**Background**

An injection moulding shop needs a top-entry take-out robot: a machine that reaches into the open mould from above, lifts the mouldings off the core and sets them down on a conveyor beside the press. The shop runs the presses around the clock and maintains the robots itself. About 100 robots are needed a year.

**Goals**

- Carry 15 kg, gripper and mouldings together, with the centre of mass up to 200 mm from the tool face.
- Turn the tool face from downward to facing the moving platen.
- Reach from the press's centreline to 2.2 m beside it, from 600 to 1,300 mm ahead of the foot's centre, and from 200 mm above the platen's top to 1,100 mm below.
- Hold the mould open for no more than 3 s, with a 900 mm plunge and a 200 mm pull. Complete a shot every 9 s, with the drop point 1.75 m to the side.
- Return to a taught point within 0.2 mm.
- On loss of power or air, the arm must not fall and the moulding must stay held. The press must never close on the arm, even after a wire breaks.

**Constraints**

- The foot stands on the fixed platen, on eight M20 holes: two rows 244 mm apart, at 70 and 210 mm either side of centre.
- Tool face to ISO 9409-1-50-4-M6.
- Supply: 220 V single phase, 1,050 W; air at 0.5 to 0.7 MPa.
- Mass up to 600 kg; length along the traverse up to 4.0 m; height up to 2.4 m above the platen's top.
- The injection unit's guard starts 200 mm behind the foot's centre. It is 650 mm high and 1.4 m wide, centred on the press. The robot may pass over it, up to 1.9 m behind the foot's centre.
- Parked for a mould change, the robot without its tool stays within 700 mm ahead of the foot's centre.
- It works inside the press's interlocked fence.

---

**What the press asks of the robot**

Three long straight axes and one quarter turn are needed. Two load cases govern. In the first, the carriage stands at the far end of the traverse, where about 155 kg of moving mass hangs 2.68 m from the foot. In the second, the arm is fully out, which twists the traverse beam with about 1,050 N m. The masses here are estimates until the first robot is weighed.

**From platen to tool**

1. **The crosswise beam slides.** A fixed crosswise beam with the arm riding on it would always stand at least 1.3 m ahead of the foot, but only 700 mm is allowed when parked. So the arm hangs on the beam's end and the whole beam slides through the carriage. Its tail then sweeps backward over the injection unit, which puts the carriage above the 650 mm guard.

2. **The arm telescopes.** With the vertical drive on top of the crosswise beam, the upper guide blocks end 1,105 mm above the platen. A one-piece arm must still be in them after going down 1,300 mm. Raised, its top stands at 2,405 mm before any overrun, which is too high. Two stages of 1,280 and 1,330 mm give a 1,500 mm stroke. Two 10 mm belts side by side, clamped to the head and to the final stage, make that stage move twice as far as the middle one, so one motor drives both. A single belt would, if it broke, drop the final stage and its load on anyone servicing the robot below. Here the second belt holds them: on the full upward ramp they pull with 33 kg x (9.81 + 8) m/s² = 590 N, and as one belt snaps, the other swings to 1.5 x 590 = 885 N. Each is bought to hold 1,500 N.

3. **The traverse beam is a steel box, propped.** The section is 177.8 x 127 x 9.5 mm.
   - With the beam taken as clamped at the support's end, sag under the carriage is 1,520 N x 1,464³ / (3 x 210,000 x 13.0 million) = 0.6 mm. The same section in aluminium would sag three times as much.
   - Without the bracket, which carries the beam out to 1.2 m, the free length grows to 2.37 m and the sag to 2.5 mm.
   - The closed section also takes the twist, which lowers the tool by about 1 mm with the carriage at the far end and the arm fully out. Both errors repeat, so teaching absorbs them.

4. **Rack and pinion on all three driven axes.** A belt's stretch grows with its run, which is over 3 m on the traverse; a rack's stiffness does not. One module 2, 24-tooth size serves everywhere. The robot works inside the press's fence, so rails and racks can lie open. On each axis the master rail and the rack lie against machined shoulders, which set the mesh.

5. **Drives.** Force is motor torque x ratio x 0.95 / 0.024 m.

| Axis | Motor, ratio | Rated / peak | Needed on the ramp, motor's rotor included |
|---|---|---|---|
| Traverse | 750 W, 5:1 | 470 / 1,410 N | 160 kg x 4 m/s² = 640 N |
| Crosswise | 750 W, 5:1 | 470 / 1,410 N | 116 kg x 5 m/s² = 580 N |
| Vertical | 1 kW, 10:1 | 1,250 / 3,120 N | 863 N + (22 + 4 x 33 + 27) kg x 4 m/s² = 1,590 N |

   The belts double the final stage's weight at the rack, so holding takes (22 + 2 x 33) kg x 9.81 = 863 N. The spring brake holds 4 N m x 10 / 0.024 = 1,670 N.

   The traverse pinion sits below a 36 mm carriage plate, so it has its own shaft in two 6204 bearings and a jaw coupling. The other two pinions sit directly on their reducers' shafts.

6. **An air cylinder turns the wrist.** Only the two end positions are needed, so a fourth servo would add a motor and its cables to the arm for nothing. A 63 mm bore at 0.5 MPa, less a tenth, gives 1,403 N. On a 34.8 mm lever that is just over 48 N m. The payload needs 147 N x 0.257 m = 38 N m at rest. When the arm speeds up upward, or brakes on its way down, at the drive's full 8 m/s² at the tool, it would need 69 N m. So with the full load upright those ramps are held to 2.5 m/s²: 15 kg x 12.3 m/s² x 0.257 m = 47 N m. The 38 mm link leans only 2 degrees at either stop, which keeps side load off the rod where the cylinder stalls.

7. **Safe states.** A sensor target on the final stage itself proves that the arm is up, whatever the belts do. A second sensor proves that it is outside the press. The press may close only on a live signal from one of them, so a broken lead stops it. Pilot checks hold the wrist and the gripper, the gripper's valve keeps its state and the ejectors keep their vacuum. Without its check block, a clamping gripper that has no spring would let go when the air fails. The 3.5 m of hose behind it hold 17 cm³, so a leak of 1 cm³ of free air a minute takes 17 minutes to cost 0.1 MPa; the real leak has to be tested. The block also traps air in the gripper when it is to be changed. So two hand valves come with the robot, one for each gripper hose, next to its coupler: turned shut, it closes the line and vents the gripper. The model and its parts list leave these two valves out.

8. **Cables and hoses.** Three chains carry them: from the beam to a column on the carriage, from the column to the crosswise beam, and from the head to the final stage. Controller and servo drives stand in a separate cabinet that plugs in behind the beam.

**Making 100 a year**

- Pedestal: laser-cut S235 plate and sawn box section, welded and stress relieved, then its foot and top are milled.
- Traverse beam: sawn box. Rails and rack lie on five short pads per row, so that welding pulls the beam little. The pads are milled together after stress relief and their seats ground.
- Crosswise beam and both stages: 6063 extrusions, with stock left on the seats and shoulders for routing.
- Carriage, head, wrist and drive mounts: 6061, milled, the cheeks from laser-cut blanks. Seats that must line up within one piece are cut in one set-up.
- Pinion shaft, axles, pinions, pivot pin and link: C45, turned or milled. The pinion teeth are induction hardened.
- Covers and brackets: laser-cut sheet, bent where needed.
- End caps: moulded ABS, with draft and a leaning, rounded nose that folding cannot give.
- Bought: rails, racks, motors, reducers, bearings, belts, cylinder, valves, sensors and chains.

**Assembly and repair**

1. Dowel and screw the beam to the pedestal; fit rails, rack and blocks.
2. Set the carriage plate on its blocks; add the traverse pinion and drive.
3. Slide in the crosswise beam; fit its stops, drive and the column.
4. Build the arm and head on a bench, then screw the head's cheeks to the beam.
5. Build the wrist on the arm; fit chains, cables, covers and caps.

The belts are open lengths whose ends meet in a clamp, so they can be changed on the robot; rail stops keep the final stage on its blocks meanwhile. With the arm on its buffer, the vertical drive comes out backward with its pinion. The reducers are greased for life.

**Check against the brief**

| Target | Verdict |
|---|---|
| 15 kg at 200 mm | 48 N m against 38 at rest, and against 47 on the slower vertical ramp, if friction takes no more than the tenth; to be tested, and the ramp slowed further if it does |
| Quarter turn | Met: 90 degrees |
| Reach to the side | Met: 2,525 mm |
| Reach ahead | Met: 520 to 1,450 mm face down, 592 to 1,522 mm face upright |
| Reach in height | Met: 258 mm above to 1,242 mm below face down, 300 to 1,200 mm face upright |
| Mould open 3 s; shot 9 s | 2.8 s and 7.8 s before gripping time, with the slower vertical ramp while the tool is upright; to be tested |
| Repeatability 0.2 mm | To be tested; tooth backlash is 0.15 mm, so points are approached from one side |
| Power loss, press release | Provided for; to be tested |
| Air loss | Arm, wrist and gripper hold, vacuum only while the cups seal; to be tested, with a reservoir added if they leak |
| Platen and tool faces | Met: eight 22 mm holes, rows 244 mm apart, at 70 and 210 mm; four M6 on a 50 mm circle, 31.5 mm pilot |
| 1,050 W | To be tested; mean shaft work is under 200 W, but the full upward ramp peaks at 1,590 N x 0.75 m/s = 1,190 W, so it must be slowed unless the buyer's supply allows that peak |
| Mass 600 kg | Nominal 500 kg, summed estimate 530 kg; to be weighed |
| Length 4.0 m | Met: 3.63 m |
| Height 2.4 m | Met: 2.18 m, at the top of the chain's loop |
| Over the guard; 1.9 m behind | Met: 767 mm high; 1.65 m on the buffer |
| Parked within 700 mm | Met: 587 mm |
| Running around the clock | Not shown: 3.5 million shots a year at 9 s; the life of guides, belts and reducers must be worked out |

Before release, one of the telescope's two belts is cut under the full 15 kg, and the other must hold. In service both are looked at every week; if one is broken or frayed, both are changed before anyone goes below the arm.

Weak spots still open:

- Only the vertical axis has a brake. How far the others run on when power fails must be worked out; if into the mould, they need brakes too.
- The two belts share their clamps and idlers. A pin to lock the stages before work below the arm must be added.
- A belt that snaps during an emergency stop on the way down can take the other with it. At full motor peak the rack brakes with (3,120 - 863) N / 181 kg = 12.5 m/s² and the tool with 25 m/s², so the belts pull with 33 kg x (9.81 + 25) m/s² = 1,150 N and the other swings to 1.5 x 1,150 = 1,725 N, against 1,500 N. The fence keeps people out while the arm moves. The drive's peak must be cut to 2,400 N, which brings the swing to 1,330 N.
- An emergency stop on the way down can push the fully loaded tool off its upright stop; the wrist needs a latch there.
- At full motor peak the vertical pinion loads its reducer with 3,120 / cos 20° = 3,320 N, against 3,250 N allowed. Normal ramps give 1,570 N, as the rotor's share does not pass through the teeth. The 2,400 N limit brings the peak to 2,550 N.
- Sway of the lowered arm after a crosswise stop is untested; it must be worked out, as it and gripping share the 0.2 s left of the 3 s.

design.py (build123d, millimetres) builds the pieces and their assembly, and ends with product, the parts list, where each made piece names the folder of its shop programs. Its other words: bodies: what moves as one, the first standing still; joins: how the copies of a body hold; joints: a tree, each at 0 in the pose drawn; stops: copies that meet at the end of a range; loops: pins that close a linkage; couples: gears, screws, belts and cables; cables: drawn only; order: each copy with the way it comes from, and how far; show: about six seconds of the product at work; stands: false if it is held, hung or bolted down; mounted: what a wall, door or bench holds; yearly: how many are made in a year; spec: the ratings, loads, sizes and flows of such a product; drives: what moves each axis; tools: tool points with their payload; unit: two parts of one bought reducer or screw. Part 1 of 4:

FILE: design.py
"""Three-servo take-out robot for injection moulding, with a sliding crosswise beam, a telescopic arm and an air wrist.

X runs along the traverse, Y away from the mould, Z up; places are measured from the middle of the foot, on the fixed platen.
It works inside the press's interlocked fence, so its rails and racks lie open.
"""
import math

from build123d import *


# ---------------------------------------------------------------- stock and standards
SHEET, GAUGE = 1.52, 3.04
PLATE_5, PLATE_6, PLATE_10, PLATE_13, PLATE_19, PLATE_25, PLATE_38 = 4.76, 6.35, 9.53, 12.7, 19.05, 25.4, 38.1
BEND_R = {SHEET: 1.6, GAUGE: 3.2, PLATE_5: 5}
PITCH = {3: 0.5, 4: 0.7, 5: 0.8, 6: 1, 8: 1.25, 10: 1.5, 16: 2}
CORE = {3: 2.5, 4: 3.3, 5: 4.2, 6: 5, 8: 6.8, 10: 8.5, 16: 14}
CLEARANCE = {3: 3.4, 4: 4.5, 5: 5.5, 6: 6.6, 8: 9, 10: 11, 16: 17.5}
COUNTERBORE = {3: 6.5, 4: 8, 5: 9.5, 6: 11, 8: 15, 10: 18}
CAP_HEAD = {3: (5.5, 2.5), 4: (7, 3), 5: (8.5, 4), 6: (10, 5), 8: (13, 6), 10: (16, 8), 16: (24, 14)}  # ISO 4762: head, key
BUTTON_HEAD = {3: (5.7, 1.65, 2), 4: (7.6, 2.2, 2.5), 5: (9.5, 2.75, 3), 8: (14, 4.4, 5)}  # ISO 7380: head, height, key
NUTS = {4: ("ISO10511", 7, 3.2, 5), 5: ("ISO10511", 8, 4.7, 6.2), 8: ("ISO4035", 13, 4, 4), 10: ("ISO4035", 16, 5, 5)}  # flats, hexagon, height
BEARINGS = {6001: (12, 17.1, 28, 8), 6002: (15, 20.4, 32, 9), 6204: (20, 28.6, 47, 14)}  # bore, inner ring, outside, width
LEAD_IN, SLIP, PUSH, PRESS, JOURNAL = 0.5, 0.04, 0.03, 0.02, 0.01  # chamfer; play of spigots and of pins; interference in bores and on shafts
PORT, PORT_PITCH, CYLINDER_PORT, CYLINDER_PORT_PITCH = 10, 1, 13.157, 1.337  # air ports M10 x 1 and G1/4
X, Y, Z = Vector(1, 0, 0), Vector(0, 1, 0), Vector(0, 0, 1)
SIDES = (-1, 1)

# Profile rails HGR with flanged blocks HGW25HC and HGW20CC
# On each axis the master rail, its blocks and the rack lie against machined shoulders. The second rail is tightened screw by screw as its blocks run along it.
RAIL_PITCH, RAIL_END, SHOULDER = 60, 20, 3
GUIDE_25 = dict(width=23, height=22, screw=6, screw_length=25, grip=13, total=36, under=5.5, body=48, length=104.6, flange=(78.6, 70, 12), holes=(45, 57), thread=8)
GUIDE_20 = dict(width=20, height=17.5, screw=5, screw_length=16, grip=9, total=30, under=4.6, body=42, length=77.5, flange=(50.5, 63, 8), holes=(40, 53), thread=6)

# Racks and pinions, one size on all three axes
MODULE, TEETH, PRESSURE_ANGLE, BACKLASH, FACE = 2, 24, 20, 0.15, 20
PINION_R, TOOTH_PITCH = MODULE * TEETH / 2, math.pi * MODULE
RACK_BACK, RACK_SCREW, RACK_PITCH, RACK_GRIP, RACK_TEETH = 18, 10.5, 132, 11, dict(traverse=521, crosswise=197, vertical=160)
PINION_L, PINION_FACE, PINION_HUB, END_WASHER = 37, 24, 36, (28, 8.4)

# Servo motors and planetary reducers by frame size, to catalogue sizes
FRAME_80 = dict(size=80, pilot=70, circle=90, rotor=(19, 35), screw=5, series="PLE80", reducer=88, flange=0, spigot=60, nose=3, shoulder=4, holes=70, thread=6, shaft=(20, 40), end=6, key=(6, 2.8))
FRAME_90 = FRAME_80 | dict(series="AB090", reducer=96, flange=90, spigot=80, nose=10, shoulder=12, holes=100, shaft=(22, 48), end=8)  # its output bearings carry a pinion: 3,250 N
MOTOR_FLANGE, REDUCER_FLANGE, SPIGOT_H, PLUG_H = 8, 8, 3, 16
HUB_SLIT, HUB_SCREW, HUB_GRIP = 1.5, (5, 18), 7.5  # the input clamp's screw: beside the shaft, under the motor
TRAVERSE_MOTOR_L, CROSS_MOTOR_L, LIFT_MOTOR_L = 90, 90, 150
POWER_PLUG, ENCODER_PLUG = 0.5, 0.88  # places along the motor
TRAVERSE_RATIO, CROSS_RATIO, LIFT_RATIO = 5, 5, 10

TRAVERSE, CROSSWISE, LIFT, FLIP = (-20, 2770), (-150, 1000), (-265, 555), (0, 90)
TRAVERSE_OVERRUN, CROSS_OVERRUN, LIFT_OVERRUN, ARM_UP = 120, 110, 35, -170  # above ARM_UP the tool is out of the mould
BUFFER, LARGE_BUFFER = dict(d=20, length=30, stud=6), dict(d=30, length=40, stud=8)
BUFFER_STUD_L, BUFFER_PAIR = 10, 54  # a pair of large ones takes what speed is left to a horizontal axis that brakes on its shorted motor

# ---------------------------------------------------------------- pedestal and traverse beam
FOOT_T, SADDLE_T, SOLE_T = 23, 16, 16  # machined flat after welding
FOOT, ANCHOR_D, ANCHOR_X, ANCHOR_Y = (660, 300), 22, (-210, -70, 70, 210), 122  # M20 to the platen, holes
POST_W, MID_POST_W, POST_D, POST_L, POST_WALL, POST_R = 101.6, 76.2, 82.55, 560, 6.35, 8
PEDESTAL_W, BAR_Z, BAR_H, BAR_D = 620, 334, 76.2, 152.4
WINDOW_W = PEDESTAL_W / 2 - POST_W - MID_POST_W / 2
GUSSET, GUSSET_X = (62, 145, 8), (-280, 0, 280)
SADDLE_Z, SADDLE_X = FOOT_T + POST_L, (-370, 1240)
APRON_H, HEEL_H, SUPPORT_END, SUPPORT_ROOT_H, SUPPORT_TIP_H, SUPPORT_LAND = 33, 45, 1195, 205, 91, 8
SUPPORT_HOLES = ((507, 76, 125), (765, 62, 110))  # along the beam, under the saddle, diameter
SADDLE_SCREW_X, SADDLE_SCREW_Y, DOWEL, DOWEL_X, DOWEL_SLOT = (-343, -160, -85, 85, 160), 45, (12, 24, 10), (-343, 1150), 20
TIP_SCREW_X, TIP_SCREW_Y = 1216, (-60, 0, 60)
SOLE_Z = SADDLE_Z + SADDLE_T
BEAM_X, BEAM_W, BEAM_H, BEAM_WALL, BEAM_R = (-420, 3100), 177.8, 127, 9.525, 16
BEAM_Z = SOLE_Z + SOLE_T
BEAM_TOP, BEAM_REAR = BEAM_Z + BEAM_H, BEAM_W / 2
CAP_WALL, CAP_PLAY, CAP_NOSE, CAP_EDGE, CAP_ROUND = 3, 0.4, (32, 56), (-46, -5, -20), 12  # nose: foot, top; edge: foot, middle, top
CAP_DRAFT, CAP_SCREW = 1, (9, 45)
TRAVERSE_RAIL_X, TRAVERSE_RAIL_L, TRAVERSE_RAIL_Y = -275, 3280, 57
PAD_T, FRONT_PAD, REAR_PAD, REAR_PAD_Y = 4, (25.4, 7.938), (57.15, 11.112), 40.5  # flat bars, welded on and then machined
PADS, PAD_PITCH = 5, 11 * RAIL_PITCH  # short lengths, so that welding pulls the beam little
PAD_L = TRAVERSE_RAIL_L - (PADS - 1) * PAD_PITCH
RAIL_Z = BEAM_TOP + PAD_T
STOP_BLOCK, STOP_CHAMFER, STOP_SCREWS = (46, 86, 63), (14, 11), (20, 11)
TRAY_X, TRAY_W, TRAY_BACK, TRAY_FLANGE, TRAY_SCREWS = (1400, 2950), 118, 38, 26, 6
BOX_X, BOX, BOX_FOOT, BOX_Z = 1175, (230, 116, 90), 24, 680  # connector box
SOCKET, SOCKET_CUT, SOCKET_HOLES, SOCKET_X = (93, 43, 29), (65, 35), (83, 32), 52  # Han 10 B bulkhead housing
ENTRY, ENTRY_CUT, ENTRY_HOLES = (74, 36, 7), (64, 12), (56, 26)
REGULATOR_X, REGULATOR_Z, SWITCH_HOLE = 800, 689, 16  # the hole is for the pressure switch's lead
EARTH_LUG, EARTH_LAYER, EARTH_X, EARTH_Z, EARTH_UNDER_PLATE, EARTH_ON_CROSS = (18, 10, 0.8), -7, (1145, 1335), 674, (8, 216), (-144, 581)
TRUNK, TRUNK_GAP = (7, 6, 8, 6, 8, 8, 7, 6), 0.7  # cables and hose side by side in the traverse chain
TRUNK_LANES = [sum(TRUNK[:k]) + (d - sum(TRUNK)) / 2 + (k - (len(TRUNK) - 1) / 2) * TRUNK_GAP for k, d in enumerate(TRUNK)]

# ---------------------------------------------------------------- carriage
PLATE_T, PLATE_STEP = 36, 5  # blocks and motor stand sit in channels, against their walls
PLATE_Z = RAIL_Z + GUIDE_25["total"] - PLATE_STEP
PLATE_TOP = PLATE_Z + PLATE_T
PLATE_X, PLATE_Y, PLATE_R = (-233, 213), (-120, 370), 12  # outline from above
CARRIAGE_OUTLINE = [(PLATE_X[0], PLATE_Y[0]), (-40, PLATE_Y[0]), (0, -105), (PLATE_X[1], -105), (PLATE_X[1], 135), (-30, PLATE_Y[1]),
                    (-215, PLATE_Y[1]), (-270, 468), (-352, 468), (-352, 340), (PLATE_X[0], 200)]
BUFFER_Z = PLATE_Z + 13
TRAVERSE_BLOCK_X, DRIVE_X, DRIVE_Y = (-180, -72, 160), 86, -11
LANTERN, LANTERN_GAP, LANTERN_FOOT, LANTERN_WALL, LANTERN_HOLES = (90, 90, 69), 66, 130, 12, (66, 112)
CARTRIDGE_D, CARTRIDGE_L, CARTRIDGE_FLANGE, CARTRIDGE_HOLES, CARTRIDGE_BORE = 58, 48, (84, 5), 71, 41
SHAFT_NECK, SHAFT_STUB, KEY, KEY_Z, KEY_SUNK = (26, 2.5), (19, 22), (6, 14), 13, 3.5  # key DIN 6885
SLEEVE, SUPPORT_RING, END_PLAY = (20.1, 26), (20.1, 28, 2), 0.3  # between and on the inner rings
COUPLING = (55, 58, 20, 27)  # outside, length
CROSS_DRIVE_Y, STAND_H, STAND_W, STAND_X, STAND_T, STAND_SCREW_Y = 410, 76, 100, (-100, -68, -44, 46), 14, (-38, 0, 38)
COLUMN_Y, COLUMN, COLUMN_LIP, COLUMN_FOOT, COLUMN_FOOT_HOLES = 158, (70, 64), 18, (80, 132), (36, 108)
COLUMN_NOTCH, FLOOR_HOLE, LEAD_HOLE, LEAD_Y = (44, 42), 24, 12, 186  # cable ways
ROOF_OUTLINE = [(40, -38), (40, 38), (-60, 38), (-108, 92), (-108, 150), (-172, 150), (-172, 52), (-82, -38)]  # outline from above
DOOR_Z, HANGER_REACH, BEACON_AT, BEACON_STUD = (826, 968), 80, (8, -16), (8, 12)
IO_BOARD, IO_BOARD_HOLES, IO_BOARD_Z, BOARD_T, BOARD_HOLE, BOARD_SPACER = (130, 52), (121, 43), 890, 1.6, 3.2, 8
IO_SOCKETS = dict(trunk=(39, -12), manifold=(38, 2), tool=(40, 13), beacon=(19, 13), sensors=[(-54 + 12 * k, 13) for k in range(6)])
IO_HOLES = [(k * IO_BOARD_HOLES[0] / 2, side * IO_BOARD_HOLES[1] / 2) for k in (-1, 0, 1) for side in SIDES]
SENSOR, SENSOR_HOLES, SENSOR_GRIP = (30, 18, 10), (13, 5), 6.5
FLAG, FLAG_HOLES, SENSING_GAP = (56, 26, 140), (48, 50), 2.5
FLAG_TARGET = FLAG[1] - SENSOR[1] / 2
LIMIT_SENSOR_X, MOULD_SENSOR_X, OUTSIDE_SENSOR_X = (-170, 170), 60, 80
MOULD_STRIP_X, MOULD_STRIP, MOULD_STRIP_STEP, MOULD_STRIP_SCREWS = (30, 660), (62, 58), (38, 24), (-285, -95, 95, 285)
TRAVERSE_SENSORS = [(LIMIT_SENSOR_X[0], BEAM_REAR + FLAG_TARGET), (MOULD_SENSOR_X, BEAM_REAR + MOULD_STRIP[0] - SENSOR[1] / 2), (LIMIT_SENSOR_X[1], BEAM_REAR + FLAG_TARGET)]
CROSS_SENSOR_X, CROSS_SENSOR_Y, CROSS_FLAG, CROSS_FLAG_HOLES = -211, (120, 300), (130, 26), (70, 4)

# ---------------------------------------------------------------- crosswise beam and head
ARM_X = -125
CROSS_Z, CROSS_W, CROSS_H, CROSS_WALLS = PLATE_TOP - PLATE_STEP + GUIDE_20["total"], 130, 110, (10, 9, 8)  # floor, sides, top
CROSS_TOP = CROSS_Z + CROSS_H
KEEL, LEDGE, RACK_SHOULDER, RAIL_RIB = (18, 25), (22, 10), 8, 8
CROSS_END, TAIL_L, TAIL_ANGLE, TAIL_SCREWS = 1500, 117, 30, (30, 105)
CROSS_RAIL_X, CROSS_RAIL_Y, CROSS_RAIL_L, CROSS_BLOCK_Y = 45, -300, 1720, (-80, 325)
CROSS_PITCH_X = ARM_X - CROSS_W / 2 - RACK_SHOULDER - RACK_BACK
CABLE_SLOT_X, CABLE_SLOT_Y, CABLE_SLOT = -145, 495, (150, 50)
HAND_HOLE, HAND_HOLE_Y, HAND_HOLE_Z = (130, 70), -222, CROSS_Z + 56  # for the cables and the belt anchor's screws
LUG, CROSS_STOP, LUG_SCREWS, UP_LUG_X = (60, 18, 50), (60, 86, 40), 36, ARM_X + 18
VALVE_COVER, VALVE_COVER_Y, VALVE_COVER_HOLES, VALVE_NOTCH = (120, 180, 40), 500, (100, 160), (62, 28)
MANIFOLD, MANIFOLD_HOLES, VALVE, VALVES_AT = (40, 60, 14), 32, (10, 80, 22), (-96, 543)  # two valves of the 10 mm size
EJECTOR, EJECTOR_HOLES, EJECTOR_Y = (40, 73, 20), 50, 462  # two stations of the 10 mm size
MIDDLE_Y, MIDDLE, MIDDLE_Z = -466, (132, 76), (450, 1730)
MIDDLE_FRONT, MIDDLE_REAR = MIDDLE_Y - MIDDLE[1] / 2, MIDDLE_Y + MIDDLE[1] / 2
HEAD_FRONT, HEAD_W, HEAD_Z, HEAD_T = MIDDLE_REAR + GUIDE_20["total"], 176, (807, 1096), 20
HEAD_REAR = HEAD_FRONT + HEAD_T
SUNK_GRIP = 9.3  # under a sunk head
CHEEK_FOOT, CHEEK_NECK, CHEEK_H, CHEEK_R, CHEEK_ROOM = (81, 133), 52, 268, 50, 19.05
CHEEK_SCREW_Y, CHEEK_SCREW_Z, CHEEK_EDGE_Z = (-366, -338, -310), (860, 889, 918), (903, 944, 972, 1000)
HEAD_BLOCK_Z, LIFT_X, LIFT_Z = (846, 1066), ARM_X - 14, 998

# ---------------------------------------------------------------- telescopic arm
STAGE_RAIL_L, MIDDLE_RAIL_X, MIDDLE_RAIL_Z, STAGE_WALL = 1180, 52, 505, 10
MIDDLE_RIB = (LIFT_X - ARM_X + PINION_R + RACK_BACK, MIDDLE_RAIL_X - GUIDE_20["width"] / 2)  # between the rack and the master rail
BELT_X, BELT_W, BELT_T, BELT_PITCH, BELT_TOOTH, CHANNEL_W, CHANNEL_FLOOR = -21, 20, 2.7, 5, (2.5, 3.6, 1.2), 40, 10  # two AT5 belts side by side, each 10 wide
MIDDLE_WEBS, WASHER_REBATE = (6, 4), (4, 6)
IDLER_R, IDLER_W, IDLER_FLANGE, IDLER_BORE = 22, 26, (48, 2), 24
BELT_R, BELT_BED, BELT_TEETH, TEETH_OVER_TOP = IDLER_R + 1.8, (BELT_W + 1.2, 1.4), 563, 267
IDLER_OUT = (BELT_TEETH * BELT_PITCH / 2 - math.pi * BELT_R - MIDDLE_Z[1] + MIDDLE_Z[0]) / 2
AXLE_L, AXLE_COLLAR, JACK_X, AXLE_SLOT = 66, 16, 24, (12.2, 35)
HOUSING_H, HOUSING_FLANGE, HOUSING_TOWER, HOUSING_SLOT, HOUSING_HOLES, HOUSING_CHAMFER = 61, 12, (26, 54), (30, 54), (104, 66), 5
ANCHOR, ANCHOR_BASE, ANCHOR_WEB, ANCHOR_HOLES, ANCHOR_SCREWS, HEAD_ANCHOR_Z = (76, 38), 7, 18, (40, 28), 20, 912
ANCHOR_Z = (HEAD_ANCHOR_Z, 2 * (MIDDLE_Z[1] + IDLER_OUT) + math.pi * BELT_R - HEAD_ANCHOR_Z - TEETH_OVER_TOP * BELT_PITCH)
CLAMP_T, CLAMP_TEETH, CLAMP_GAP = 8, 15, (3.7, 1.4)
ANCHOR_H = HEAD_FRONT - MIDDLE_Y - IDLER_R - BELT_T
FINAL, FINAL_Z, FINAL_WALLS, FINAL_CORNER, FINAL_HOLES = (90, 52), (90, 1420), (5, 4), 14, (77, 39)
FINAL_REAR = MIDDLE_FRONT - GUIDE_20["total"]
FINAL_Y, FINAL_LEFT, FINAL_RIGHT = FINAL_REAR - FINAL[1] / 2, ARM_X - FINAL[0] / 2, ARM_X + FINAL[0] / 2
FINAL_RAIL_X, FINAL_RAIL_Z, FINAL_BLOCK_Z = 31, 150, (492, 680)
HEAD_SHOULDER_X, MIDDLE_SHOULDER_X = (x + GUIDE_20["flange"][1] / 2 for x in (MIDDLE_RAIL_X, FINAL_RAIL_X))
FINAL_SHOULDER_X = FINAL_RAIL_X + GUIDE_20["width"] / 2
FINAL_SLOT, FINAL_SLOT_Z, ACCESS_D = (68, 20), 1180, 11
RAIL_STOP, RAIL_STOP_SCREWS, DOWN_STOP, DOWN_STOP_ROWS, ARM_FLAG = (56, 18), 18, (132, 30), 16, (50, 20)
SENSOR_PLATE, LIFT_SENSOR_Z, UP_SENSOR_Y = (154, 90), (917, 977), -520
UP_FLAG_L, UP_FLAG_Y, UP_FLAG_SCREWS = 220, (-8, 20, 50), 160
HEAD_ANGLE, HEAD_ANGLE_Z, HEAD_ANGLE_SCREWS = (72, 28), (950, 1090), (965, 1005)
ARM_ANGLE, ARM_ANGLE_Z, ARM_ANGLE_SCREWS, ARM_ANGLE_TAPER, TIE_SLOT = (105, 45), (1230, 1470), (1270, 1390), (75, 55), (26, 10)
TIE_SLOTS = [(-82, 95), (-82, 135), (-82, 175), (-38, 50), (-38, 85), (-38, 120)]
COUPLER_Z, COUPLER = (269, 298, 327, 356), (16, 18)
COUPLER_PLATE, COUPLER_PLATE_HOLES, COUPLER_WINDOW = (124, 48), (110, 36), (109, 20)
TOOL_BOX, TOOL_BOX_Z, TOOL_BOX_HOLES, TOOL_WINDOW, TOOL_HOLE, TOOL_HOLE_Z = (150, 48, 25), 173, 132, (70, 20), 18, 223
TOOL_BOARD, TOOL_BOARD_HOLES, TOOL_BOARD_Z = (84, 34), 75, 156
TOOL_SOCKETS = dict(trunk=(20, 10), reeds=[(22, -10), (8, -10)], distributor=(-20, -10))
TOOL_HOLES = [(side * TOOL_BOARD_HOLES / 2, 0) for side in SIDES]

# ---------------------------------------------------------------- wrist
WRIST_TOP_Y, WRIST_TOP_T, WRIST_TOP_SCREWS, HOSE_SLOT, HOSE_Y = (-46, 58), 16, (-34, 32), (52, 16), -21
WRIST_OUTLINE = [(52, 0), (52, -36), (63, -135), (63, -215), (34, -255)]  # half width, height from the arm's end
PIVOT_Y, PIVOT_Z, PIVOT_L, PIVOT_FLAT, PIVOT_RELIEF = FINAL_Y - 15, -145, 108, (16, 1), 26
CYLINDER_Y, CYLINDER, CYLINDER_BORE, CYLINDER_HOLES, ROD_D, CYLINDER_STROKE = FINAL_Y + 20, (75, 112), 63, 60, 20, 70
CYLINDER_TOP = FINAL_Z[0] - WRIST_TOP_T
CYLINDER_PORTS, REED, REED_Z = ((-14, 18), (14, 94)), (4, 22), (28, 84)  # across, down from the top
CRANK, CRANK_ANGLE, LINK_L, LINK_W, LINK_T, PIN_D, BUSH_D = 47.5, 45, 38, 20, 12, 10, 12  # on both stops, where the cylinder stalls, the link lies nearly in line with the rod
CRANK_Y, CRANK_Z = CRANK * math.cos(math.radians(CRANK_ANGLE)), CRANK * math.sin(math.radians(CRANK_ANGLE))
CLEVIS_Z = PIVOT_Z + CRANK_Z + math.sqrt(LINK_L**2 - (CYLINDER_Y - PIVOT_Y - CRANK_Y) ** 2)
CLEVIS, CLEVIS_ENDS, CLEVIS_SLOT, ROD_THREAD = (28, 24), (-11, 29), (12.2, 12), (10, 15)
FLIP_W, FLIP_Y, FLIP_Z, EAR_X, EAR_TOP, SHIM = 87.8, (-18, 48), (-44, 16), (15, 30), 53, (15.1, 20, 1)
STOP_BAR_Y, STOP_BAR_Z, STOP_BAR_HOLES = (-44, -18), (34, 56), 13
STOP_BOLT, STOP_HEAD, STOP_BOLT_X, STOP_BOLT_Y = (10, 40), (6.4, 11.4), 22, -34  # head: hexagon, with its pad
TIE_BAR, TIE_BAR_Z, TIE_BAR_HOLES, SET_SCREW_L = (16, 30), -45, 18, 10
TOOL_T, TOOL_SCREWS, TOOL_CIRCLE, TOOL_PILOT, TOOL_PIN = 13, (72, 48), 50, (31.5, 6), 6.01  # ISO 9409-1-50-4-M6
WRIST_COVER, WRIST_COVER_SCREWS = (88, 140), 34
DISTRIBUTOR, DISTRIBUTOR_Z, DISTRIBUTOR_SCREWS, DISTRIBUTOR_HOLE = (76, 86, 16), 30, 70, (40, 12)
DISTRIBUTOR_SOCKETS = (-27, -9, 9, 27)  # in its top, where the plugs stay behind the upright tool
PLATEN = Pos(0, 0, TOOL_T - FLIP_Z[0] - PIVOT_Z)  # the tool face hangs so far below the foot

# Cable chains: link pitch, height, outer width, side plates; least radius and radius as laid, links, sag of the free run
BIG_LINK, SMALL_LINK = dict(pitch=56, height=38, width=78, side=8), dict(pitch=42, height=26, width=54, side=6)
CHAIN_FLOOR, CHAIN_LIFT, CHAIN_SHOE, CHAIN_PLAY = 5, 2, 30, 0.2
TRAVERSE_CHAIN = dict(fixed=(1480, COLUMN_Y, 695), along=X, across=Z, least=100, radius=150, moving=-1350, links=35, sag=40)
CROSS_CHAIN = dict(fixed=(-140, 665, CROSS_TOP + SMALL_LINK["height"] / 2 + CHAIN_LIFT), along=Y, across=Z, least=55, radius=62, moving=-345, links=29, sag=0)
LIFT_CHAIN = dict(fixed=(-245, -369, 1100), along=Z, across=-Y, least=75, radius=101.5, moving=380, links=32, sag=0)
TRAY_Z = TRAVERSE_CHAIN["fixed"][2] - BIG_LINK["height"] / 2 - CHAIN_LIFT
HANGER_Z = TRAVERSE_CHAIN["fixed"][2] + 2 * TRAVERSE_CHAIN["radius"] + BIG_LINK["height"] / 2 + CHAIN_LIFT
COLUMN_Z = (PLATE_TOP + PLATE_6, CROSS_TOP + 2 * CROSS_CHAIN["radius"] + SMALL_LINK["height"] + 2 * CHAIN_LIFT)
HEAD_ANGLE_Y = LIFT_CHAIN["fixed"][1] + SMALL_LINK["height"] / 2 + CHAIN_LIFT
ARM_ANGLE_Y = HEAD_ANGLE_Y - 2 * LIFT_CHAIN["radius"] - SMALL_LINK["height"] - 2 * CHAIN_LIFT - GAUGE


# ================================================================ places
def frame(origin, x=X, z=Z):
    return Plane(origin, x_dir=x, z_dir=z).location


def spot(at, x=0, y=0, z=0):
    return (at * Pos(x, y, z)).position


def corners(dx, dy):
    return [(a * dx / 2, b * dy / 2) for a in SIDES for b in SIDES]


def circle_of(d, start=45):
    return [(d / 2 * math.cos(math.radians(a)), d / 2 * math.sin(math.radians(a))) for a in range(start, 360, 90)]


def middle(pair):
    return (pair[0] + pair[1]) / 2


def span(pair):
    return pair[1] - pair[0]


def rail_holes(length):
    return [(x, 0) for x in range(RAIL_END, length, RAIL_PITCH)]


def rack_holes(teeth):
    length = teeth * TOOTH_PITCH
    gaps = int((length - 2 * RAIL_END) / RACK_PITCH)
    return [(length / 2 + (k - gaps / 2) * RACK_PITCH, -RACK_SCREW) for k in range(gaps + 1)]


def flag_middles(sensors, strokes, overrun, length):
    """Where the two limit flags of an axis stand: each reaches its sensor an overrun before the buffer, and still covers it when that is squeezed."""
    return [at + stroke + side * (length / 2 - overrun) for at, stroke, side in zip(sensors, strokes, SIDES)]


def hub_clamp(size):
    """The far side of the slit in a reducer's input hub, on the axis of the clamp screw."""
    return frame((size["rotor"][0] / 2 + HUB_SCREW[0], -HUB_SLIT / 2, size["reducer"] - HUB_SCREW[1]), X, Y)


class Copies:
    """Copies of one piece on one body, numbered as they stand in the assembly."""
    listed = []

    def __init__(self, piece, body, *places):
        first = 1 + sum(len(c.places) for c in Copies.listed if c.piece == piece)
        self.piece, self.body, self.places, self.at = piece, body, places, places[0]
        self.names = [f"{piece}-{first + k}" for k in range(len(places))]
        self.name = self.names[0]
        Copies.listed.append(self)


class Screws(Copies):
    """Screws at the points of each seat. They pass through grip above the seat's XY plane and are tapped in below it."""

    def __init__(self, kind, d, length, grip, body, seats, points=((0, 0),), locked=False):
        self.kind, self.d, self.length, self.grip = kind, d, length, grip
        seats = [seats] if isinstance(seats, Location) else seats
        super().__init__(f"{kind} screw M{d}x{length}" + ", thread lock" * locked, body, *[seat * Pos(x, y, grip) for seat in seats for x, y in points])
        self.way = Plane(self.at).z_dir


class Bolts(Screws):
    """Button screws that pass through grip and the sheet below it, with a lock nut behind."""

    def __init__(self, d, grip, body, seats, points):
        super().__init__("Button", d, 16, grip + GAUGE, body, [seat * Pos(0, 0, -GAUGE) for seat in seats], points)
        self.nuts = Copies(f"Lock nut M{d}", body, *[at * Pos(0, 0, -self.grip) * OVER for at in self.places])


class Bearings:
    """Ball bearings whose rings belong to two bodies."""

    def __init__(self, number, inner_body, outer_body, *places):
        self.inner = Copies(f"Bearing {number} inner ring", inner_body, *places)
        self.outer = Copies(f"Bearing {number} outer ring", outer_body, *places)
        self.pairs = [list(pair) for pair in zip(self.inner.names, self.outer.names)]


class Drive:
    """A servo motor on its planetary reducer; at is the reducer's output face, with the shaft toward -Z."""

    def __init__(self, axis, body, size, length, ratio, at):
        name, motor_at = axis.capitalize(), at * Pos(0, 0, size["reducer"])
        self.axis, self.body, self.size, self.ratio, self.at = axis, body, size, ratio, at
        self.reducer = Copies(f"{name} reducer", body, at)
        self.output = Copies(f"{name} reducer output", f"{axis} pinion", at)
        self.input = Copies(f"{name} reducer input", f"{axis} rotor", at)
        self.motor = Copies(f"{name} motor", body, motor_at)
        self.rotor = Copies(f"{name} motor rotor", f"{axis} rotor", motor_at)
        self.screws = Screws("Cap", size["screw"], 16, MOTOR_FLANGE, body, motor_at, circle_of(size["circle"]))
        self.clamp = Screws("Cap", 5, 16, HUB_GRIP, self.input.body, at * hub_clamp(size))
        self.power, self.encoder = (spot(motor_at, 0, size["size"] / 2 + PLUG_H, share * length) for share in (POWER_PLUG, ENCODER_PLUG))


class Chain:
    """A cable chain between two bodies: a run from the fixed end, a half turn, and a free run back to the moving end."""

    def __init__(self, axis, size, bodies, fixed, along, across, least, radius, moving, links, sag, screws=(None, None)):
        self.axis, self.size, self.bodies, self.least, self.radius, self.moving, self.count, self.sag = axis, size, bodies, least, radius, moving, links, sag
        self.at, kind = frame(fixed, along, across), axis.capitalize()
        pins, turns = self.lie(0)
        self.pins = [spot(self.at, u, 0, v) for u, v in pins]
        self.links = [Copies(f"{kind} chain link", f"{axis} chain {k}" if k else bodies[0], self.at * Pos(u, 0, v) * Rot(0, -sum(turns[:k + 1]), 0))
                      for k, (u, v) in enumerate(pins[:-1])]
        self.start = Copies(f"{kind} chain fixed end", bodies[0], self.at)
        self.end = Copies(f"{kind} chain moving end", bodies[1], self.at * Pos(moving, 0, 2 * radius) * Rot(0, 180, 0))
        self.start_screws, self.end_screws = map(self.fasten, (self.start, self.end), SIDES, screws)

    def fasten(self, end, way, length):
        """Screws of that length into solid metal, or else bolts through sheet."""
        seat, points = end.at * Pos(0, 0, -self.size["height"] / 2 - CHAIN_LIFT), shoe_holes(self.size, way)
        return Screws("Button", 5, length, CHAIN_FLOOR, end.body, seat, points) if length else Bolts(5, CHAIN_FLOOR, end.body, [seat], points)

    def lie(self, travel):
        """The pins, and the angle at each, when the moving end has gone so far toward the loop."""
        r, pitch, end = self.radius, self.size["pitch"], self.moving + travel
        runs = self.count * pitch - math.pi * r

        def path(s, loop):
            turn = min(max((s - loop) / r, 0), math.pi)
            back = max(s - loop - math.pi * r, 0)
            sag = self.sag * ((loop - end) / ((runs - self.moving) / 2) * math.sin(math.pi * back / (loop - end))) ** 2
            return min(s, loop) + r * math.sin(turn) - back, r - r * math.cos(turn) - sag

        loop = (runs + end) / 2
        for _ in range(8):
            s, pins = 0, [(0, 0)]
            for _ in range(self.count):
                for _ in range(6):
                    s += pitch - math.dist(pins[-1], path(s, loop))
                pins.append(path(s, loop))
            loop += (end - pins[-1][0]) / 2
        headings = [0] + [(math.degrees(math.atan2(b[1] - a[1], b[0] - a[0])) + 90) % 360 - 90 for a, b in zip(pins, pins[1:])]
        return pins, [b - a for a, b in zip(headings, headings[1:])]

    def hinges(self, travel):
        """Joint values of the links; the first and the last hinge find their own."""
        return {link.body: round(now - drawn, 3) for link, now, drawn in list(zip(self.links, self.lie(travel)[1], self.lie(0)[1]))[2:-1]}

    def lane(self, y, z=0):
        """The way of one cable through all links."""
        shoe = self.size["height"] / 2 + CHAIN_SHOE
        stations = [(self.start, -shoe), *((link, self.size["pitch"] / 2) for link in self.links), (self.end, shoe)]
        return [[c.body, list(spot(c.at, x, y, z)), list(Plane(c.at).x_dir)] for c, x in stations]


def shoe_holes(size, way):
    return [(way * (size["height"] / 2 + 1 + CHAIN_SHOE / 2), side * (size["width"] / 2 - size["side"] - 8)) for side in SIDES]


def rail_screws(rails, guide, length):
    return Screws("Cap", guide["screw"], guide["screw_length"], guide["grip"], rails.body, rails.places, rail_holes(length))


def hub_pinion(drive, hub_first):
    """The pinion on a reducer's shaft, and the washer and screw that hold it against the shoulder."""
    body, shoulder = drive.output.body, drive.at * Pos(0, 0, -drive.size["shoulder"])
    end = shoulder * Pos(0, 0, -PINION_L)
    return (Copies("Hub pinion", body, end if hub_first else shoulder * OVER), Copies("End washer", body, end * OVER),
            Screws("Button", drive.size["end"], 20, PLATE_5, body, end * OVER, locked=True))


def rack_screws(racks, teeth):
    return Screws("Cap", 5, 20, RACK_GRIP, racks.body, racks.places, rack_holes(teeth))


def flange_screws(blocks):
    """M5 screws through the flanges of 20 mm blocks, from the rail's side."""
    return Screws("Cap", 5, 20, GUIDE_20["flange"][2], blocks.body, [at * Pos(0, 0, GUIDE_20["total"]) * OVER for at in blocks.places], corners(*GUIDE_20["holes"]))


def sensor_screws(sensors, length):
    return Screws("Cap", 3, length, SENSOR_GRIP, sensors.body, sensors.places, [(SENSOR_HOLES[0], side * SENSOR_HOLES[1]) for side in SIDES])


def flag_screws(flags):
    return Screws("Button", 4, 12, PLATE_5, flags.body, flags.places, [(FLAG_HOLES[0], side * FLAG_HOLES[1]) for side in SIDES])


def spacers(length, body, at, points, grip):
    """Hexagon spacers that stand on at, and the screws in their tops."""
    return (Copies(f"Spacer M3x{length}", body, *[at * Pos(x, y) for x, y in points]),
            Screws("Button", 3, 6, grip, body, at * Pos(0, 0, length), points))


def earth_points(body, *places):
    """Ring terminals, each under a screw of its own."""
    return Copies("Earth lug", body, *places), Screws("Button", 5, 8, EARTH_LUG[2], body, places)


OVER = Rot(180, 0, 0)

# Pedestal and traverse beam
foot = Copies("Foot plate", "base", Pos())
posts = Copies("Post", "base", *[Pos(x, y, FOOT_T) for x, y in corners(PEDESTAL_W - POST_W, POST_D)])
mid_posts = Copies("Middle post", "base", *[Pos(0, side * POST_D / 2, FOOT_T) for side in SIDES])
bars = Copies("Cross bar", "base", *[frame((x, 0, BAR_Z), Y, X) for x in (-MID_POST_W / 2 - WINDOW_W, MID_POST_W / 2)])
gussets = Copies("Gusset", "base", *[frame((x - side * PLATE_6 / 2, side * POST_D, FOOT_T), Y * side, X * side) for side in SIDES for x in GUSSET_X])
support_side, support_back = (Copies(name, "base", frame((0, y, SADDLE_Z), X, -Y)) for name, y in (("Support side", -POST_D), ("Support back", POST_D + PLATE_6)))
support_floor = Copies("Support floor", "base", Pos(SUPPORT_END - SUPPORT_LAND, 0, SADDLE_Z))
saddle = Copies("Saddle plate", "base", Pos(middle(SADDLE_X), 0, SADDLE_Z))
sole = Copies("Sole plate", "base", Pos(middle(SADDLE_X), 0, SOLE_Z))
beam = Copies("Traverse beam", "base", Pos(middle(BEAM_X), 0, BEAM_Z + BEAM_H / 2))
front_pads, rear_pads = (Copies(name, "base", *[Pos(TRAVERSE_RAIL_X + k * PAD_PITCH, y, BEAM_TOP) for k in range(PADS)])
                         for name, y in (("Front rail pad", -TRAVERSE_RAIL_Y), ("Rear rail pad", REAR_PAD_Y)))
SADDLE_POINTS = [*((x, side * SADDLE_SCREW_Y) for x in SADDLE_SCREW_X for side in SIDES), *((TIP_SCREW_X, y) for y in TIP_SCREW_Y)]
saddle_washers = Copies("Washer M16", "base", *[Pos(x, y, SADDLE_Z) * OVER for x, y in SADDLE_POINTS])
saddle_screws = Screws("Cap", 16, 35, SADDLE_T + 3, "base", Pos(0, 0, SOLE_Z) * OVER, SADDLE_POINTS)
dowels = Copies("Dowel 12x24", "base", *[Pos(x, 0, SOLE_Z + DOWEL[2] - DOWEL[1]) for x in DOWEL_X])
caps = Copies("End cap", "base", Pos(BEAM_X[1], 0, BEAM_Z), Pos(BEAM_X[0], 0, BEAM_Z) * Rot(0, 0, 180))
cap_screws = Screws("Button", 5, 10, CAP_WALL + (CAP_SCREW[0] + 3) * math.tan(math.radians(CAP_DRAFT)), "base", [at * OVER for at in caps.places], [(-CAP_SCREW[0], side * CAP_SCREW[1]) for side in SIDES])
traverse_rails = Copies("Traverse rail", "base", *[Pos(TRAVERSE_RAIL_X, side * TRAVERSE_RAIL_Y, RAIL_Z) for side in SIDES])
traverse_rail_screws = rail_screws(traverse_rails, GUIDE_25, TRAVERSE_RAIL_L)
traverse_rack = Copies("Traverse rack", "base", frame((DRIVE_X + (RACK_TEETH["traverse"] - 57) * TOOTH_PITCH, DRIVE_Y + PINION_R, RAIL_Z), -X))
traverse_rack_screws = rack_screws(traverse_rack, RACK_TEETH["traverse"])
stop_blocks = Copies("Buffer block", "base", *[frame((x + stroke + side * LARGE_BUFFER["length"], 0, BEAM_TOP), X * side) for x, stroke, side in zip(PLATE_X, TRAVERSE, SIDES)])
stop_block_screws = Screws("Cap", 10, 30, 20, "base", stop_blocks.places, [(STOP_SCREWS[0], side * STOP_SCREWS[1]) for side in SIDES])
traverse_buffers = Copies("Large buffer", "base", *[at * frame((0, side * BUFFER_PAIR / 2, BUFFER_Z - BEAM_TOP), Y, -X) for at in stop_blocks.places for side in SIDES])
tray = Copies("Chain tray", "base", Pos(middle(TRAY_X), BEAM_REAR, TRAY_Z - GAUGE))
tray_screws = Screws("Button", 5, 10, GAUGE, "base", tray.at * frame((0, 0, -TRAY_BACK / 2), X, Y),
                     [((k - (TRAY_SCREWS - 1) / 2) * (span(TRAY_X) - 50) / (TRAY_SCREWS - 1), 0) for k in range(TRAY_SCREWS)])
box = Copies("Connector box", "base", Pos(BOX_X, BEAM_REAR, BOX_Z))
box_lids = Copies("Connector box lid", "base", *[box.at * Pos(0, (BOX[1] - GAUGE) / 2, z) for z in (-BOX[2] / 2, BOX[2] / 2 - GAUGE)])
box_screws = Screws("Button", 5, 10, GAUGE, "base", box.at * frame((0, 0, 0), X, Y), corners(BOX[0] + BOX_FOOT + 6, BOX[2] - 30))
power_socket, signal_socket = (Copies(f"{name} connector", "base", box.at * frame((side * SOCKET_X, BOX[1], 0), X, Y)) for name, side in (("Power", -1), ("Signal", 1)))
socket_screws = Bolts(4, 4, "base", [power_socket.at, signal_socket.at], corners(*SOCKET_HOLES))
entry = Copies("Cable entry grommet", "base", frame((BOX_X + BOX[0] / 2, COLUMN_Y, TRAVERSE_CHAIN["fixed"][2]), Y, X))
entry_screws = Bolts(4, ENTRY[2], "base", entry.places, corners(*ENTRY_HOLES))
grommet = Copies("Grommet", "base", box.at * frame((-BOX[0] / 2, 30, 24), Y, X))
beam_earth, beam_earth_screws = earth_points("base", *[frame((x, BEAM_REAR, EARTH_Z), X * side, Y) for x, side in zip(EARTH_X, SIDES)])
regulator = Copies("Filter regulator", "base", frame((REGULATOR_X, BEAM_REAR, REGULATOR_Z), -X, Y))
regulator_screws = Screws("Button", 5, 10, 3, "base", regulator.at, [(side * 34, 24) for side in SIDES])
FLAG_TOP = PLATE_Z - SENSOR[2] - SENSING_GAP
traverse_flags = Copies("Sensor flag", "base", *[frame((x, BEAM_REAR, FLAG_TOP), -Z, Y) for x in flag_middles(LIMIT_SENSOR_X, TRAVERSE, TRAVERSE_OVERRUN, FLAG[2])])
traverse_flag_screws = flag_screws(traverse_flags)
mould_strip = Copies("Mould area strip", "base", Pos(middle(MOULD_STRIP_X), BEAM_REAR, FLAG_TOP))
mould_strip_screws = Screws("Button", 4, 10, GAUGE, "base", mould_strip.at * frame((0, 0, -FLAG_HOLES[0]), X, Y), [(x, 0) for x in MOULD_STRIP_SCREWS])

# Carriage
plate = Copies("Carriage plate", "carriage", Pos(0, 0, PLATE_Z))
traverse_blocks = Copies("Guide block 25", "carriage", *[Pos(x, side * TRAVERSE_RAIL_Y, RAIL_Z) for x in TRAVERSE_BLOCK_X for side in SIDES])
traverse_block_screws = Screws("Cap", 8, 25, 15, "carriage", [at * Pos(0, 0, GUIDE_25["total"]) for at in traverse_blocks.places], corners(*GUIDE_25["holes"]))
DRIVE_AT = Pos(DRIVE_X, DRIVE_Y, PLATE_TOP)
cartridge = Copies("Bearing cartridge", "carriage", DRIVE_AT * Pos(0, 0, CARTRIDGE_FLANGE[1]))
cartridge_screws = Screws("Cap", 4, 16, CARTRIDGE_FLANGE[1], "carriage", DRIVE_AT, circle_of(CARTRIDGE_HOLES))
shaft_bearings = Bearings(6204, "traverse pinion", "carriage", cartridge.at * Pos(0, 0, -CARTRIDGE_L), cartridge.at * OVER)
pinion_shaft = Copies("Traverse pinion shaft", "traverse pinion", cartridge.at)
sleeve = Copies("Bearing sleeve", "traverse pinion", cartridge.at * Pos(0, 0, BEARINGS[6204][3] - CARTRIDGE_L))
support_ring = Copies("Support ring", "traverse pinion", cartridge.at)
shaft_key = Copies("Parallel key", "traverse pinion", cartridge.at * frame((SHAFT_STUB[0] / 2 - KEY_SUNK, 0, KEY_Z), Z, X))
coupling = Copies("Coupling", "traverse pinion", cartridge.at * Pos(0, 0, SUPPORT_RING[2]))
lantern = Copies("Lantern", "carriage", DRIVE_AT)
lantern_screws = Screws("Cap", 6, 25, LANTERN_WALL, "carriage", DRIVE_AT, corners(*LANTERN_HOLES))
traverse_drive = Drive("traverse", "carriage", FRAME_80, TRAVERSE_MOTOR_L, TRAVERSE_RATIO, DRIVE_AT * Pos(0, 0, LANTERN[2]))
traverse_reducer_screws = Screws("Cap", 6, 20, LANTERN_WALL, "carriage", traverse_drive.at * OVER, circle_of(FRAME_80["holes"]))
cross_blocks = Copies("Guide block 20", "carriage", *[frame((ARM_X + side * CROSS_RAIL_X, y, CROSS_Z), Y, -Z) for y in CROSS_BLOCK_Y for side in SIDES])
cross_block_screws = flange_screws(cross_blocks)
cross_buffers = Copies("Large buffer", "carriage", *[frame((ARM_X + side * BUFFER_PAIR / 2, y, BUFFER_Z), X, Y * way) for y, way in zip(PLATE_Y, SIDES) for side in SIDES])
stand = Copies("Motor stand", "carriage", Pos(CROSS_PITCH_X - PINION_R, CROSS_DRIVE_Y, PLATE_TOP - PLATE_STEP))
stand_screws = Screws("Cap", 8, 30, STAND_T, "carriage", stand.at, [(middle(STAND_X[:2]), y) for y in STAND_SCREW_Y])
cross_drive = Drive("crosswise", "carriage", FRAME_90, CROSS_MOTOR_L, CROSS_RATIO, stand.at * Pos(0, 0, STAND_H) * Rot(0, 0, 180))
cross_reducer_screws = Screws("Cap", 6, 20, REDUCER_FLANGE, "carriage", cross_drive.at, circle_of(FRAME_90["holes"]))
cross_pinion, cross_washer, cross_end_screw = hub_pinion(cross_drive, hub_first=False)
column_foot = Copies("Column foot", "carriage", Pos(0, COLUMN_Y, PLATE_TOP))
column_screws = Screws("Cap", 6, 20, PLATE_6, "carriage", column_foot.at, corners(*COLUMN_FOOT_HOLES))
column = Copies("Column", "carriage", Pos(0, COLUMN_Y, COLUMN_Z[0]))
floor_grommet = Copies("Floor grommet", "carriage", column.at * OVER)
roof = Copies("Column roof", "carriage", Pos(0, COLUMN_Y, COLUMN_Z[1]))
LIP_HOLES = COLUMN[1] + COLUMN_LIP + 2
door = Copies("Column door", "carriage", frame((COLUMN[0] / 2, COLUMN_Y, middle(DOOR_Z)), Y, X))
door_screws = Screws("Button", 3, 6, SHEET, "carriage", door.at, corners(LIP_HOLES, span(DOOR_Z) - 24))
hanger = Copies("Chain hanger", "carriage", Pos(COLUMN[0] / 2, COLUMN_Y, HANGER_Z))
hanger_screws = Bolts(5, GAUGE, "carriage", [hanger.at * frame((0, 0, 46), Z, X)], corners(44, LIP_HOLES))
beacon, lens = (Copies(name, "carriage", roof.at * Pos(*BEACON_AT, PLATE_6)) for name in ("Beacon stem", "Beacon lamp"))
beacon_nut = Copies("Lock nut M8", "carriage", roof.at * Pos(*BEACON_AT) * OVER)
WEB_INSIDE = frame((GAUGE - COLUMN[0] / 2, COLUMN_Y, IO_BOARD_Z), Z, X)
io_spacers, io_screws = spacers(BOARD_SPACER, "carriage", WEB_INSIDE, IO_HOLES, BOARD_T)
io_board = Copies("IO board", "carriage", WEB_INSIDE * Pos(0, 0, BOARD_SPACER))
traverse_sensors = Copies("Proximity sensor", "carriage", *[frame((x, y, PLATE_Z), Y, -Z) for x, y in TRAVERSE_SENSORS],
                          frame((OUTSIDE_SENSOR_X, BEAM_REAR + TRAY_W + TRAY_FLANGE / 2, PLATE_Z), -Y, -Z))
traverse_sensor_screws = sensor_screws(traverse_sensors, 12)
plate_earth, plate_earth_screws = earth_points("carriage", *[frame((side * EARTH_UNDER_PLATE[0], EARTH_UNDER_PLATE[1], PLATE_Z), -Y, -Z) for side in SIDES])
cross_sensors = Copies("Proximity sensor", "carriage", *[frame((CROSS_SENSOR_X, y, PLATE_TOP), Y * -side) for y, side in zip(CROSS_SENSOR_Y, SIDES)])
cross_sensor_screws = sensor_screws(cross_sensors, 12)

# Crosswise beam and head
cross_beam = Copies("Crosswise beam", "crosswise beam", Pos(ARM_X, HEAD_REAR, CROSS_Z))
cross_rails = Copies("Crosswise rail", "crosswise beam", *[frame((ARM_X + side * CROSS_RAIL_X, CROSS_RAIL_Y, CROSS_Z), Y, -Z) for side in SIDES])
cross_rail_screws = rail_screws(cross_rails, GUIDE_20, CROSS_RAIL_L)
cross_rack = Copies("Crosswise rack", "crosswise beam", frame((CROSS_PITCH_X, CROSS_DRIVE_Y - 31 * TOOTH_PITCH, CROSS_Z + LEDGE[1]), Y))
cross_rack_screws = rack_screws(cross_rack, RACK_TEETH["crosswise"])
LUG_POINTS = [(side * LUG_SCREWS / 2, 0) for side in SIDES]
cross_stops = Copies("Crosswise stop", "crosswise beam", *[frame((ARM_X, y + stroke + side * (LARGE_BUFFER["length"] + CROSS_STOP[0] / 2), CROSS_Z - KEEL[1]), Y, -Z)
                                                           for y, stroke, side in zip(PLATE_Y, CROSSWISE, SIDES)])
cross_stop_screws = Screws("Cap", 8, 30, 12, "crosswise beam", cross_stops.places, LUG_POINTS)
TAIL_DROP = TAIL_L * math.tan(math.radians(TAIL_ANGLE))
tail = Copies("Tail cover", "crosswise beam", Pos(ARM_X, CROSS_END - TAIL_L, CROSS_TOP))
tail_screws = Screws("Button", 4, 10, SHEET, "crosswise beam", tail.at * Rot(-TAIL_ANGLE, 0, 0), [(side * (CROSS_W - CROSS_WALLS[1]) / 2, y) for side in SIDES for y in TAIL_SCREWS])
cross_flags = Copies("Crosswise flag", "crosswise beam", *[frame((CROSS_SENSOR_X + (CROSS_FLAG[1] - SENSOR[1]) / 2, y, CROSS_Z), Y, -Z)
                                                           for y in flag_middles(CROSS_SENSOR_Y, CROSSWISE, CROSS_OVERRUN, CROSS_FLAG[0])])
cross_flag_screws = Screws("Cap", 4, 16, 8, "crosswise beam", cross_flags.places, [(side * CROSS_FLAG_HOLES[0] / 2, CROSS_FLAG_HOLES[1]) for side in SIDES])
valves = Copies("Valve manifold", "crosswise beam", Pos(*VALVES_AT, CROSS_TOP))
valve_screws = Screws("Cap", 3, 20, MANIFOLD[2], "crosswise beam", valves.at, [(side * MANIFOLD_HOLES / 2, 0) for side in SIDES])
ejector = Copies("Vacuum ejector", "crosswise beam", Pos(VALVES_AT[0], EJECTOR_Y, CROSS_TOP))
ejector_screws = Screws("Cap", 3, 25, EJECTOR[2], "crosswise beam", ejector.at, [(0, side * EJECTOR_HOLES / 2) for side in SIDES])
cross_earth, cross_earth_screws = earth_points("crosswise beam", frame((*EARTH_ON_CROSS, CROSS_TOP), Y))
slot_trim = Copies("Valve slot trim", "crosswise beam", frame((CABLE_SLOT_X, CABLE_SLOT_Y, CROSS_TOP), Y, -Z))
hand_hole_trim = Copies("Hand hole trim", "crosswise beam", frame((ARM_X - CROSS_W / 2, HAND_HOLE_Y, HAND_HOLE_Z), Y, X))
valve_cover = Copies("Valve cover", "crosswise beam", Pos(ARM_X, VALVE_COVER_Y, CROSS_TOP))
valve_spacers, valve_cover_screws = spacers(VALVE_COVER[2], "crosswise beam", valve_cover.at, corners(*VALVE_COVER_HOLES), SHEET)
head = Copies("Head plate", "crosswise beam", frame((ARM_X, HEAD_REAR, middle(HEAD_Z)), X, -Y))
right_cheek = Copies("Right head cheek", "crosswise beam", frame((ARM_X + CROSS_W / 2, HEAD_REAR, HEAD_Z[0]), Y, X))
left_cheek = Copies("Left head cheek", "crosswise beam", frame((ARM_X - CROSS_W / 2 - PLATE_13, HEAD_REAR, HEAD_Z[0]), Y, X))
left_cheek_screws, right_cheek_screws = (Screws("Cap", 6, 16, 6.2, "crosswise beam", [frame((ARM_X + side * CROSS_W / 2, y, z), Y, X * side) for y in CHEEK_SCREW_Y for z in CHEEK_SCREW_Z]) for side in SIDES)
head_screws = Screws("Cap", 6, 20, SUNK_GRIP, "crosswise beam", [frame((ARM_X + side * (CROSS_W + PLATE_13) / 2, HEAD_REAR, z), X, -Y) for side in SIDES for z in CHEEK_EDGE_Z])
head_blocks = Copies("Head guide block", "crosswise beam", *[frame((ARM_X + side * MIDDLE_RAIL_X, MIDDLE_REAR, z), Z, Y) for z in HEAD_BLOCK_Z for side in SIDES])
head_block_screws = Screws("Cap", 6, 16, SUNK_GRIP, "crosswise beam", [at * Pos(0, 0, GUIDE_20["total"]) for at in head_blocks.places], corners(*GUIDE_20["holes"]))
lift_drive = Drive("vertical", "crosswise beam", FRAME_90, LIFT_MOTOR_L, LIFT_RATIO, frame((LIFT_X, HEAD_REAR, LIFT_Z), -X, Y))
lift_reducer_screws = Screws("Cap", 6, 20, REDUCER_FLANGE, "crosswise beam", lift_drive.at, circle_of(FRAME_90["holes"]))  # with the arm on its buffer, the drive comes out backward with its pinion
lift_pinion, lift_washer, lift_end_screw = hub_pinion(lift_drive, hub_first=True)
up_buffer = Copies("Buffer", "crosswise beam", Pos(UP_LUG_X, HEAD_FRONT + HEAD_T / 2, HEAD_Z[0]) * OVER)
sensor_plate = Copies("Sensor plate", "crosswise beam", frame((ARM_X - HEAD_W / 2, HEAD_REAR - SENSOR_PLATE[0] / 2, middle(LIFT_SENSOR_Z)), Y, -X))
sensor_plate_screws = Screws("Button", 4, 10, GAUGE, "crosswise beam", sensor_plate.at, [((SENSOR_PLATE[0] - HEAD_T) / 2, y) for y in (-11, 26)])
lift_sensors = Copies("Proximity sensor", "crosswise beam", *[frame((ARM_X - HEAD_W / 2, MIDDLE_Y, z), Y, X) for z in LIFT_SENSOR_Z],
                      frame((ARM_X - HEAD_W / 2, UP_SENSOR_Y, middle(LIFT_SENSOR_Z)), Y, X))

lift_sensor_screws = sensor_screws(lift_sensors, 10)
head_angle = Copies("Head chain bracket", "crosswise beam", Pos(ARM_X - CROSS_W / 2 - PLATE_13, HEAD_ANGLE_Y, HEAD_ANGLE_Z[0]))
head_angle_screws = Screws("Button", 5, 10, GAUGE, "crosswise beam", [head_angle.at * frame((0, HEAD_ANGLE[1] - 10, z - HEAD_ANGLE_Z[0]), Y, -X) for z in HEAD_ANGLE_SCREWS])

# Middle stage
middle_stage = Copies("Middle stage", "middle stage", Pos(ARM_X, MIDDLE_Y, MIDDLE_Z[0]))
middle_rails = Copies("Arm rail", "middle stage", *[frame((ARM_X + side * MIDDLE_RAIL_X, MIDDLE_REAR, MIDDLE_RAIL_Z), Z, Y) for side in SIDES])
middle_rail_screws = rail_screws(middle_rails, GUIDE_20, STAGE_RAIL_L)
lift_rack = Copies("Vertical rack", "middle stage", frame((LIFT_X + PINION_R, MIDDLE_REAR, LIFT_Z + 96 * TOOTH_PITCH), -Z, Y))
lift_rack_screws = rack_screws(lift_rack, RACK_TEETH["vertical"])
up_lug = Copies("Stop lug", "middle stage", frame((UP_LUG_X, MIDDLE_REAR, HEAD_Z[0] - BUFFER["length"] + LIFT[0] - LUG[0] / 2), Z, Y))
up_lug_screws = Screws("Cap", 6, 20, SUNK_GRIP, "middle stage", up_lug.at, LUG_POINTS)
down_stop = Copies("Down stop", "middle stage", frame((ARM_X - MIDDLE[0] / 2, MIDDLE_Y, HEAD_Z[1] + BUFFER["length"] + LIFT[1] + DOWN_STOP[1] / 2), Y, -X))
down_stop_screws = Screws("Cap", 5, 30, PLATE_19, "middle stage", down_stop.at, corners(HOUSING_HOLES[1], DOWN_STOP_ROWS))
down_buffer = Copies("Buffer", "middle stage", down_stop.at * frame((HEAD_FRONT + HEAD_T / 2 - MIDDLE_Y, DOWN_STOP[1] / 2, PLATE_19 / 2), X, Y))
arm_flags = Copies("Arm flag", "middle stage", *[frame((ARM_X - MIDDLE[0] / 2, MIDDLE_Y, z), Z, -X) for z in flag_middles(LIFT_SENSOR_Z, LIFT, LIFT_OVERRUN, ARM_FLAG[0])])
arm_flag_screws = Screws("Cap", 4, 16, 5, "middle stage", arm_flags.places, [(side * ARM_FLAG[0] / 4, 0) for side in SIDES])
housings = Copies("Idler housing", "middle stage", Pos(ARM_X, MIDDLE_Y, MIDDLE_Z[1]), Pos(ARM_X, MIDDLE_Y, MIDDLE_Z[0]) * OVER)
housing_screws = [Screws("Cap", 5, 20, HOUSING_FLANGE, "middle stage", at, corners(*HOUSING_HOLES)) for at in housings.places]
axles = Copies("Idler axle", "middle stage", *[at * frame((BELT_X, 0, IDLER_OUT), Z, X) for at in housings.places])
jack_screws = [Screws("Cap", 5, 40, HOUSING_H - AXLE_SLOT[1], "middle stage", at * Pos(BELT_X, 0, AXLE_SLOT[1]), [(side * JACK_X, 0) for side in SIDES], locked=True) for at in housings.places]
idlers = [Copies("Idler", body, at) for body, at in zip(("upper idler", "lower idler"), axles.places)]
idler_bearings = [Bearings(6001, "middle stage", idler.body, idler.at * Pos(0, 0, -IDLER_W / 2), idler.at * Pos(0, 0, IDLER_W / 2) * OVER) for idler in idlers]
belt = Copies("Doubling belt", "middle stage", frame((ARM_X + BELT_X, MIDDLE_Y, middle(MIDDLE_Z)), Z, X))
anchors = [Copies("Belt anchor", body, frame((ARM_X + BELT_X, MIDDLE_Y + side * (IDLER_R + BELT_T), z), Z, Y * side)) for body, side, z in zip(("crosswise beam", "final stage"), (1, -1), ANCHOR_Z)]
clamps = [Copies("Belt clamp plate", a.body, a.at * Pos(0, 0, -BELT_BED[1] - CLAMP_T)) for a in anchors]
clamp_screws = [Screws("Cap", 4, 16, ANCHOR_BASE + BELT_BED[1], a.body, a.at * Pos(0, 0, -BELT_BED[1]), corners(*ANCHOR_HOLES)) for a in anchors]
anchor_screws = [Screws("Cap", 6, 20, grip, a.body, a.at * Pos(0, 0, ANCHOR_H), [(side * ANCHOR_SCREWS / 2, 0) for side in SIDES]) for a, grip in zip(anchors, (SUNK_GRIP, STAGE_WALL))]
final_blocks = Copies("Guide block 20", "middle stage", *[frame((ARM_X + FINAL_RAIL_X, FINAL_REAR, z), Z, Y) for z in FINAL_BLOCK_Z])
final_block_screws = flange_screws(final_blocks)

# Final stage
final_stage = Copies("Final stage", "final stage", Pos(ARM_X, FINAL_Y, FINAL_Z[0]))
final_rail = Copies("Arm rail", "final stage", frame((ARM_X + FINAL_RAIL_X, FINAL_REAR, FINAL_RAIL_Z), Z, Y))
final_rail_screws = rail_screws(final_rail, GUIDE_20, STAGE_RAIL_L)
rail_stops = Copies("Rail stop", "final stage", *[final_rail.at * Pos(x, 0) for x in (-RAIL_STOP[0] / 2 - 1, STAGE_RAIL_L + RAIL_STOP[0] / 2 + 1)])  # they keep the stage on its blocks while the belt is off
rail_stop_screws = Screws("Cap", 5, 30, PLATE_19, "final stage", rail_stops.places, [(side * RAIL_STOP_SCREWS / 2, 0) for side in SIDES])
arm_trim = Copies("Arm slot trim", "final stage", frame((FINAL_LEFT, FINAL_Y, FINAL_SLOT_Z), Z, X))
tool_grommet = Copies("Tool grommet", "final stage", frame((FINAL_RIGHT, FINAL_Y, TOOL_HOLE_Z), Z, -X))
plugs = Copies("Blanking plug", "final stage", *[frame((at.position.X, FINAL_REAR - FINAL[1], at.position.Z), X, Y) for at in anchor_screws[1].places])
stage_cap = Copies("Stage cap", "final stage", Pos(ARM_X, FINAL_Y, FINAL_Z[1]))
stage_cap_screws = Screws("Button", 4, 10, SHEET, "final stage", stage_cap.at, corners(*FINAL_HOLES))
arm_angle = Copies("Arm chain bracket", "final stage", Pos(FINAL_LEFT, ARM_ANGLE_Y, ARM_ANGLE_Z[0]))
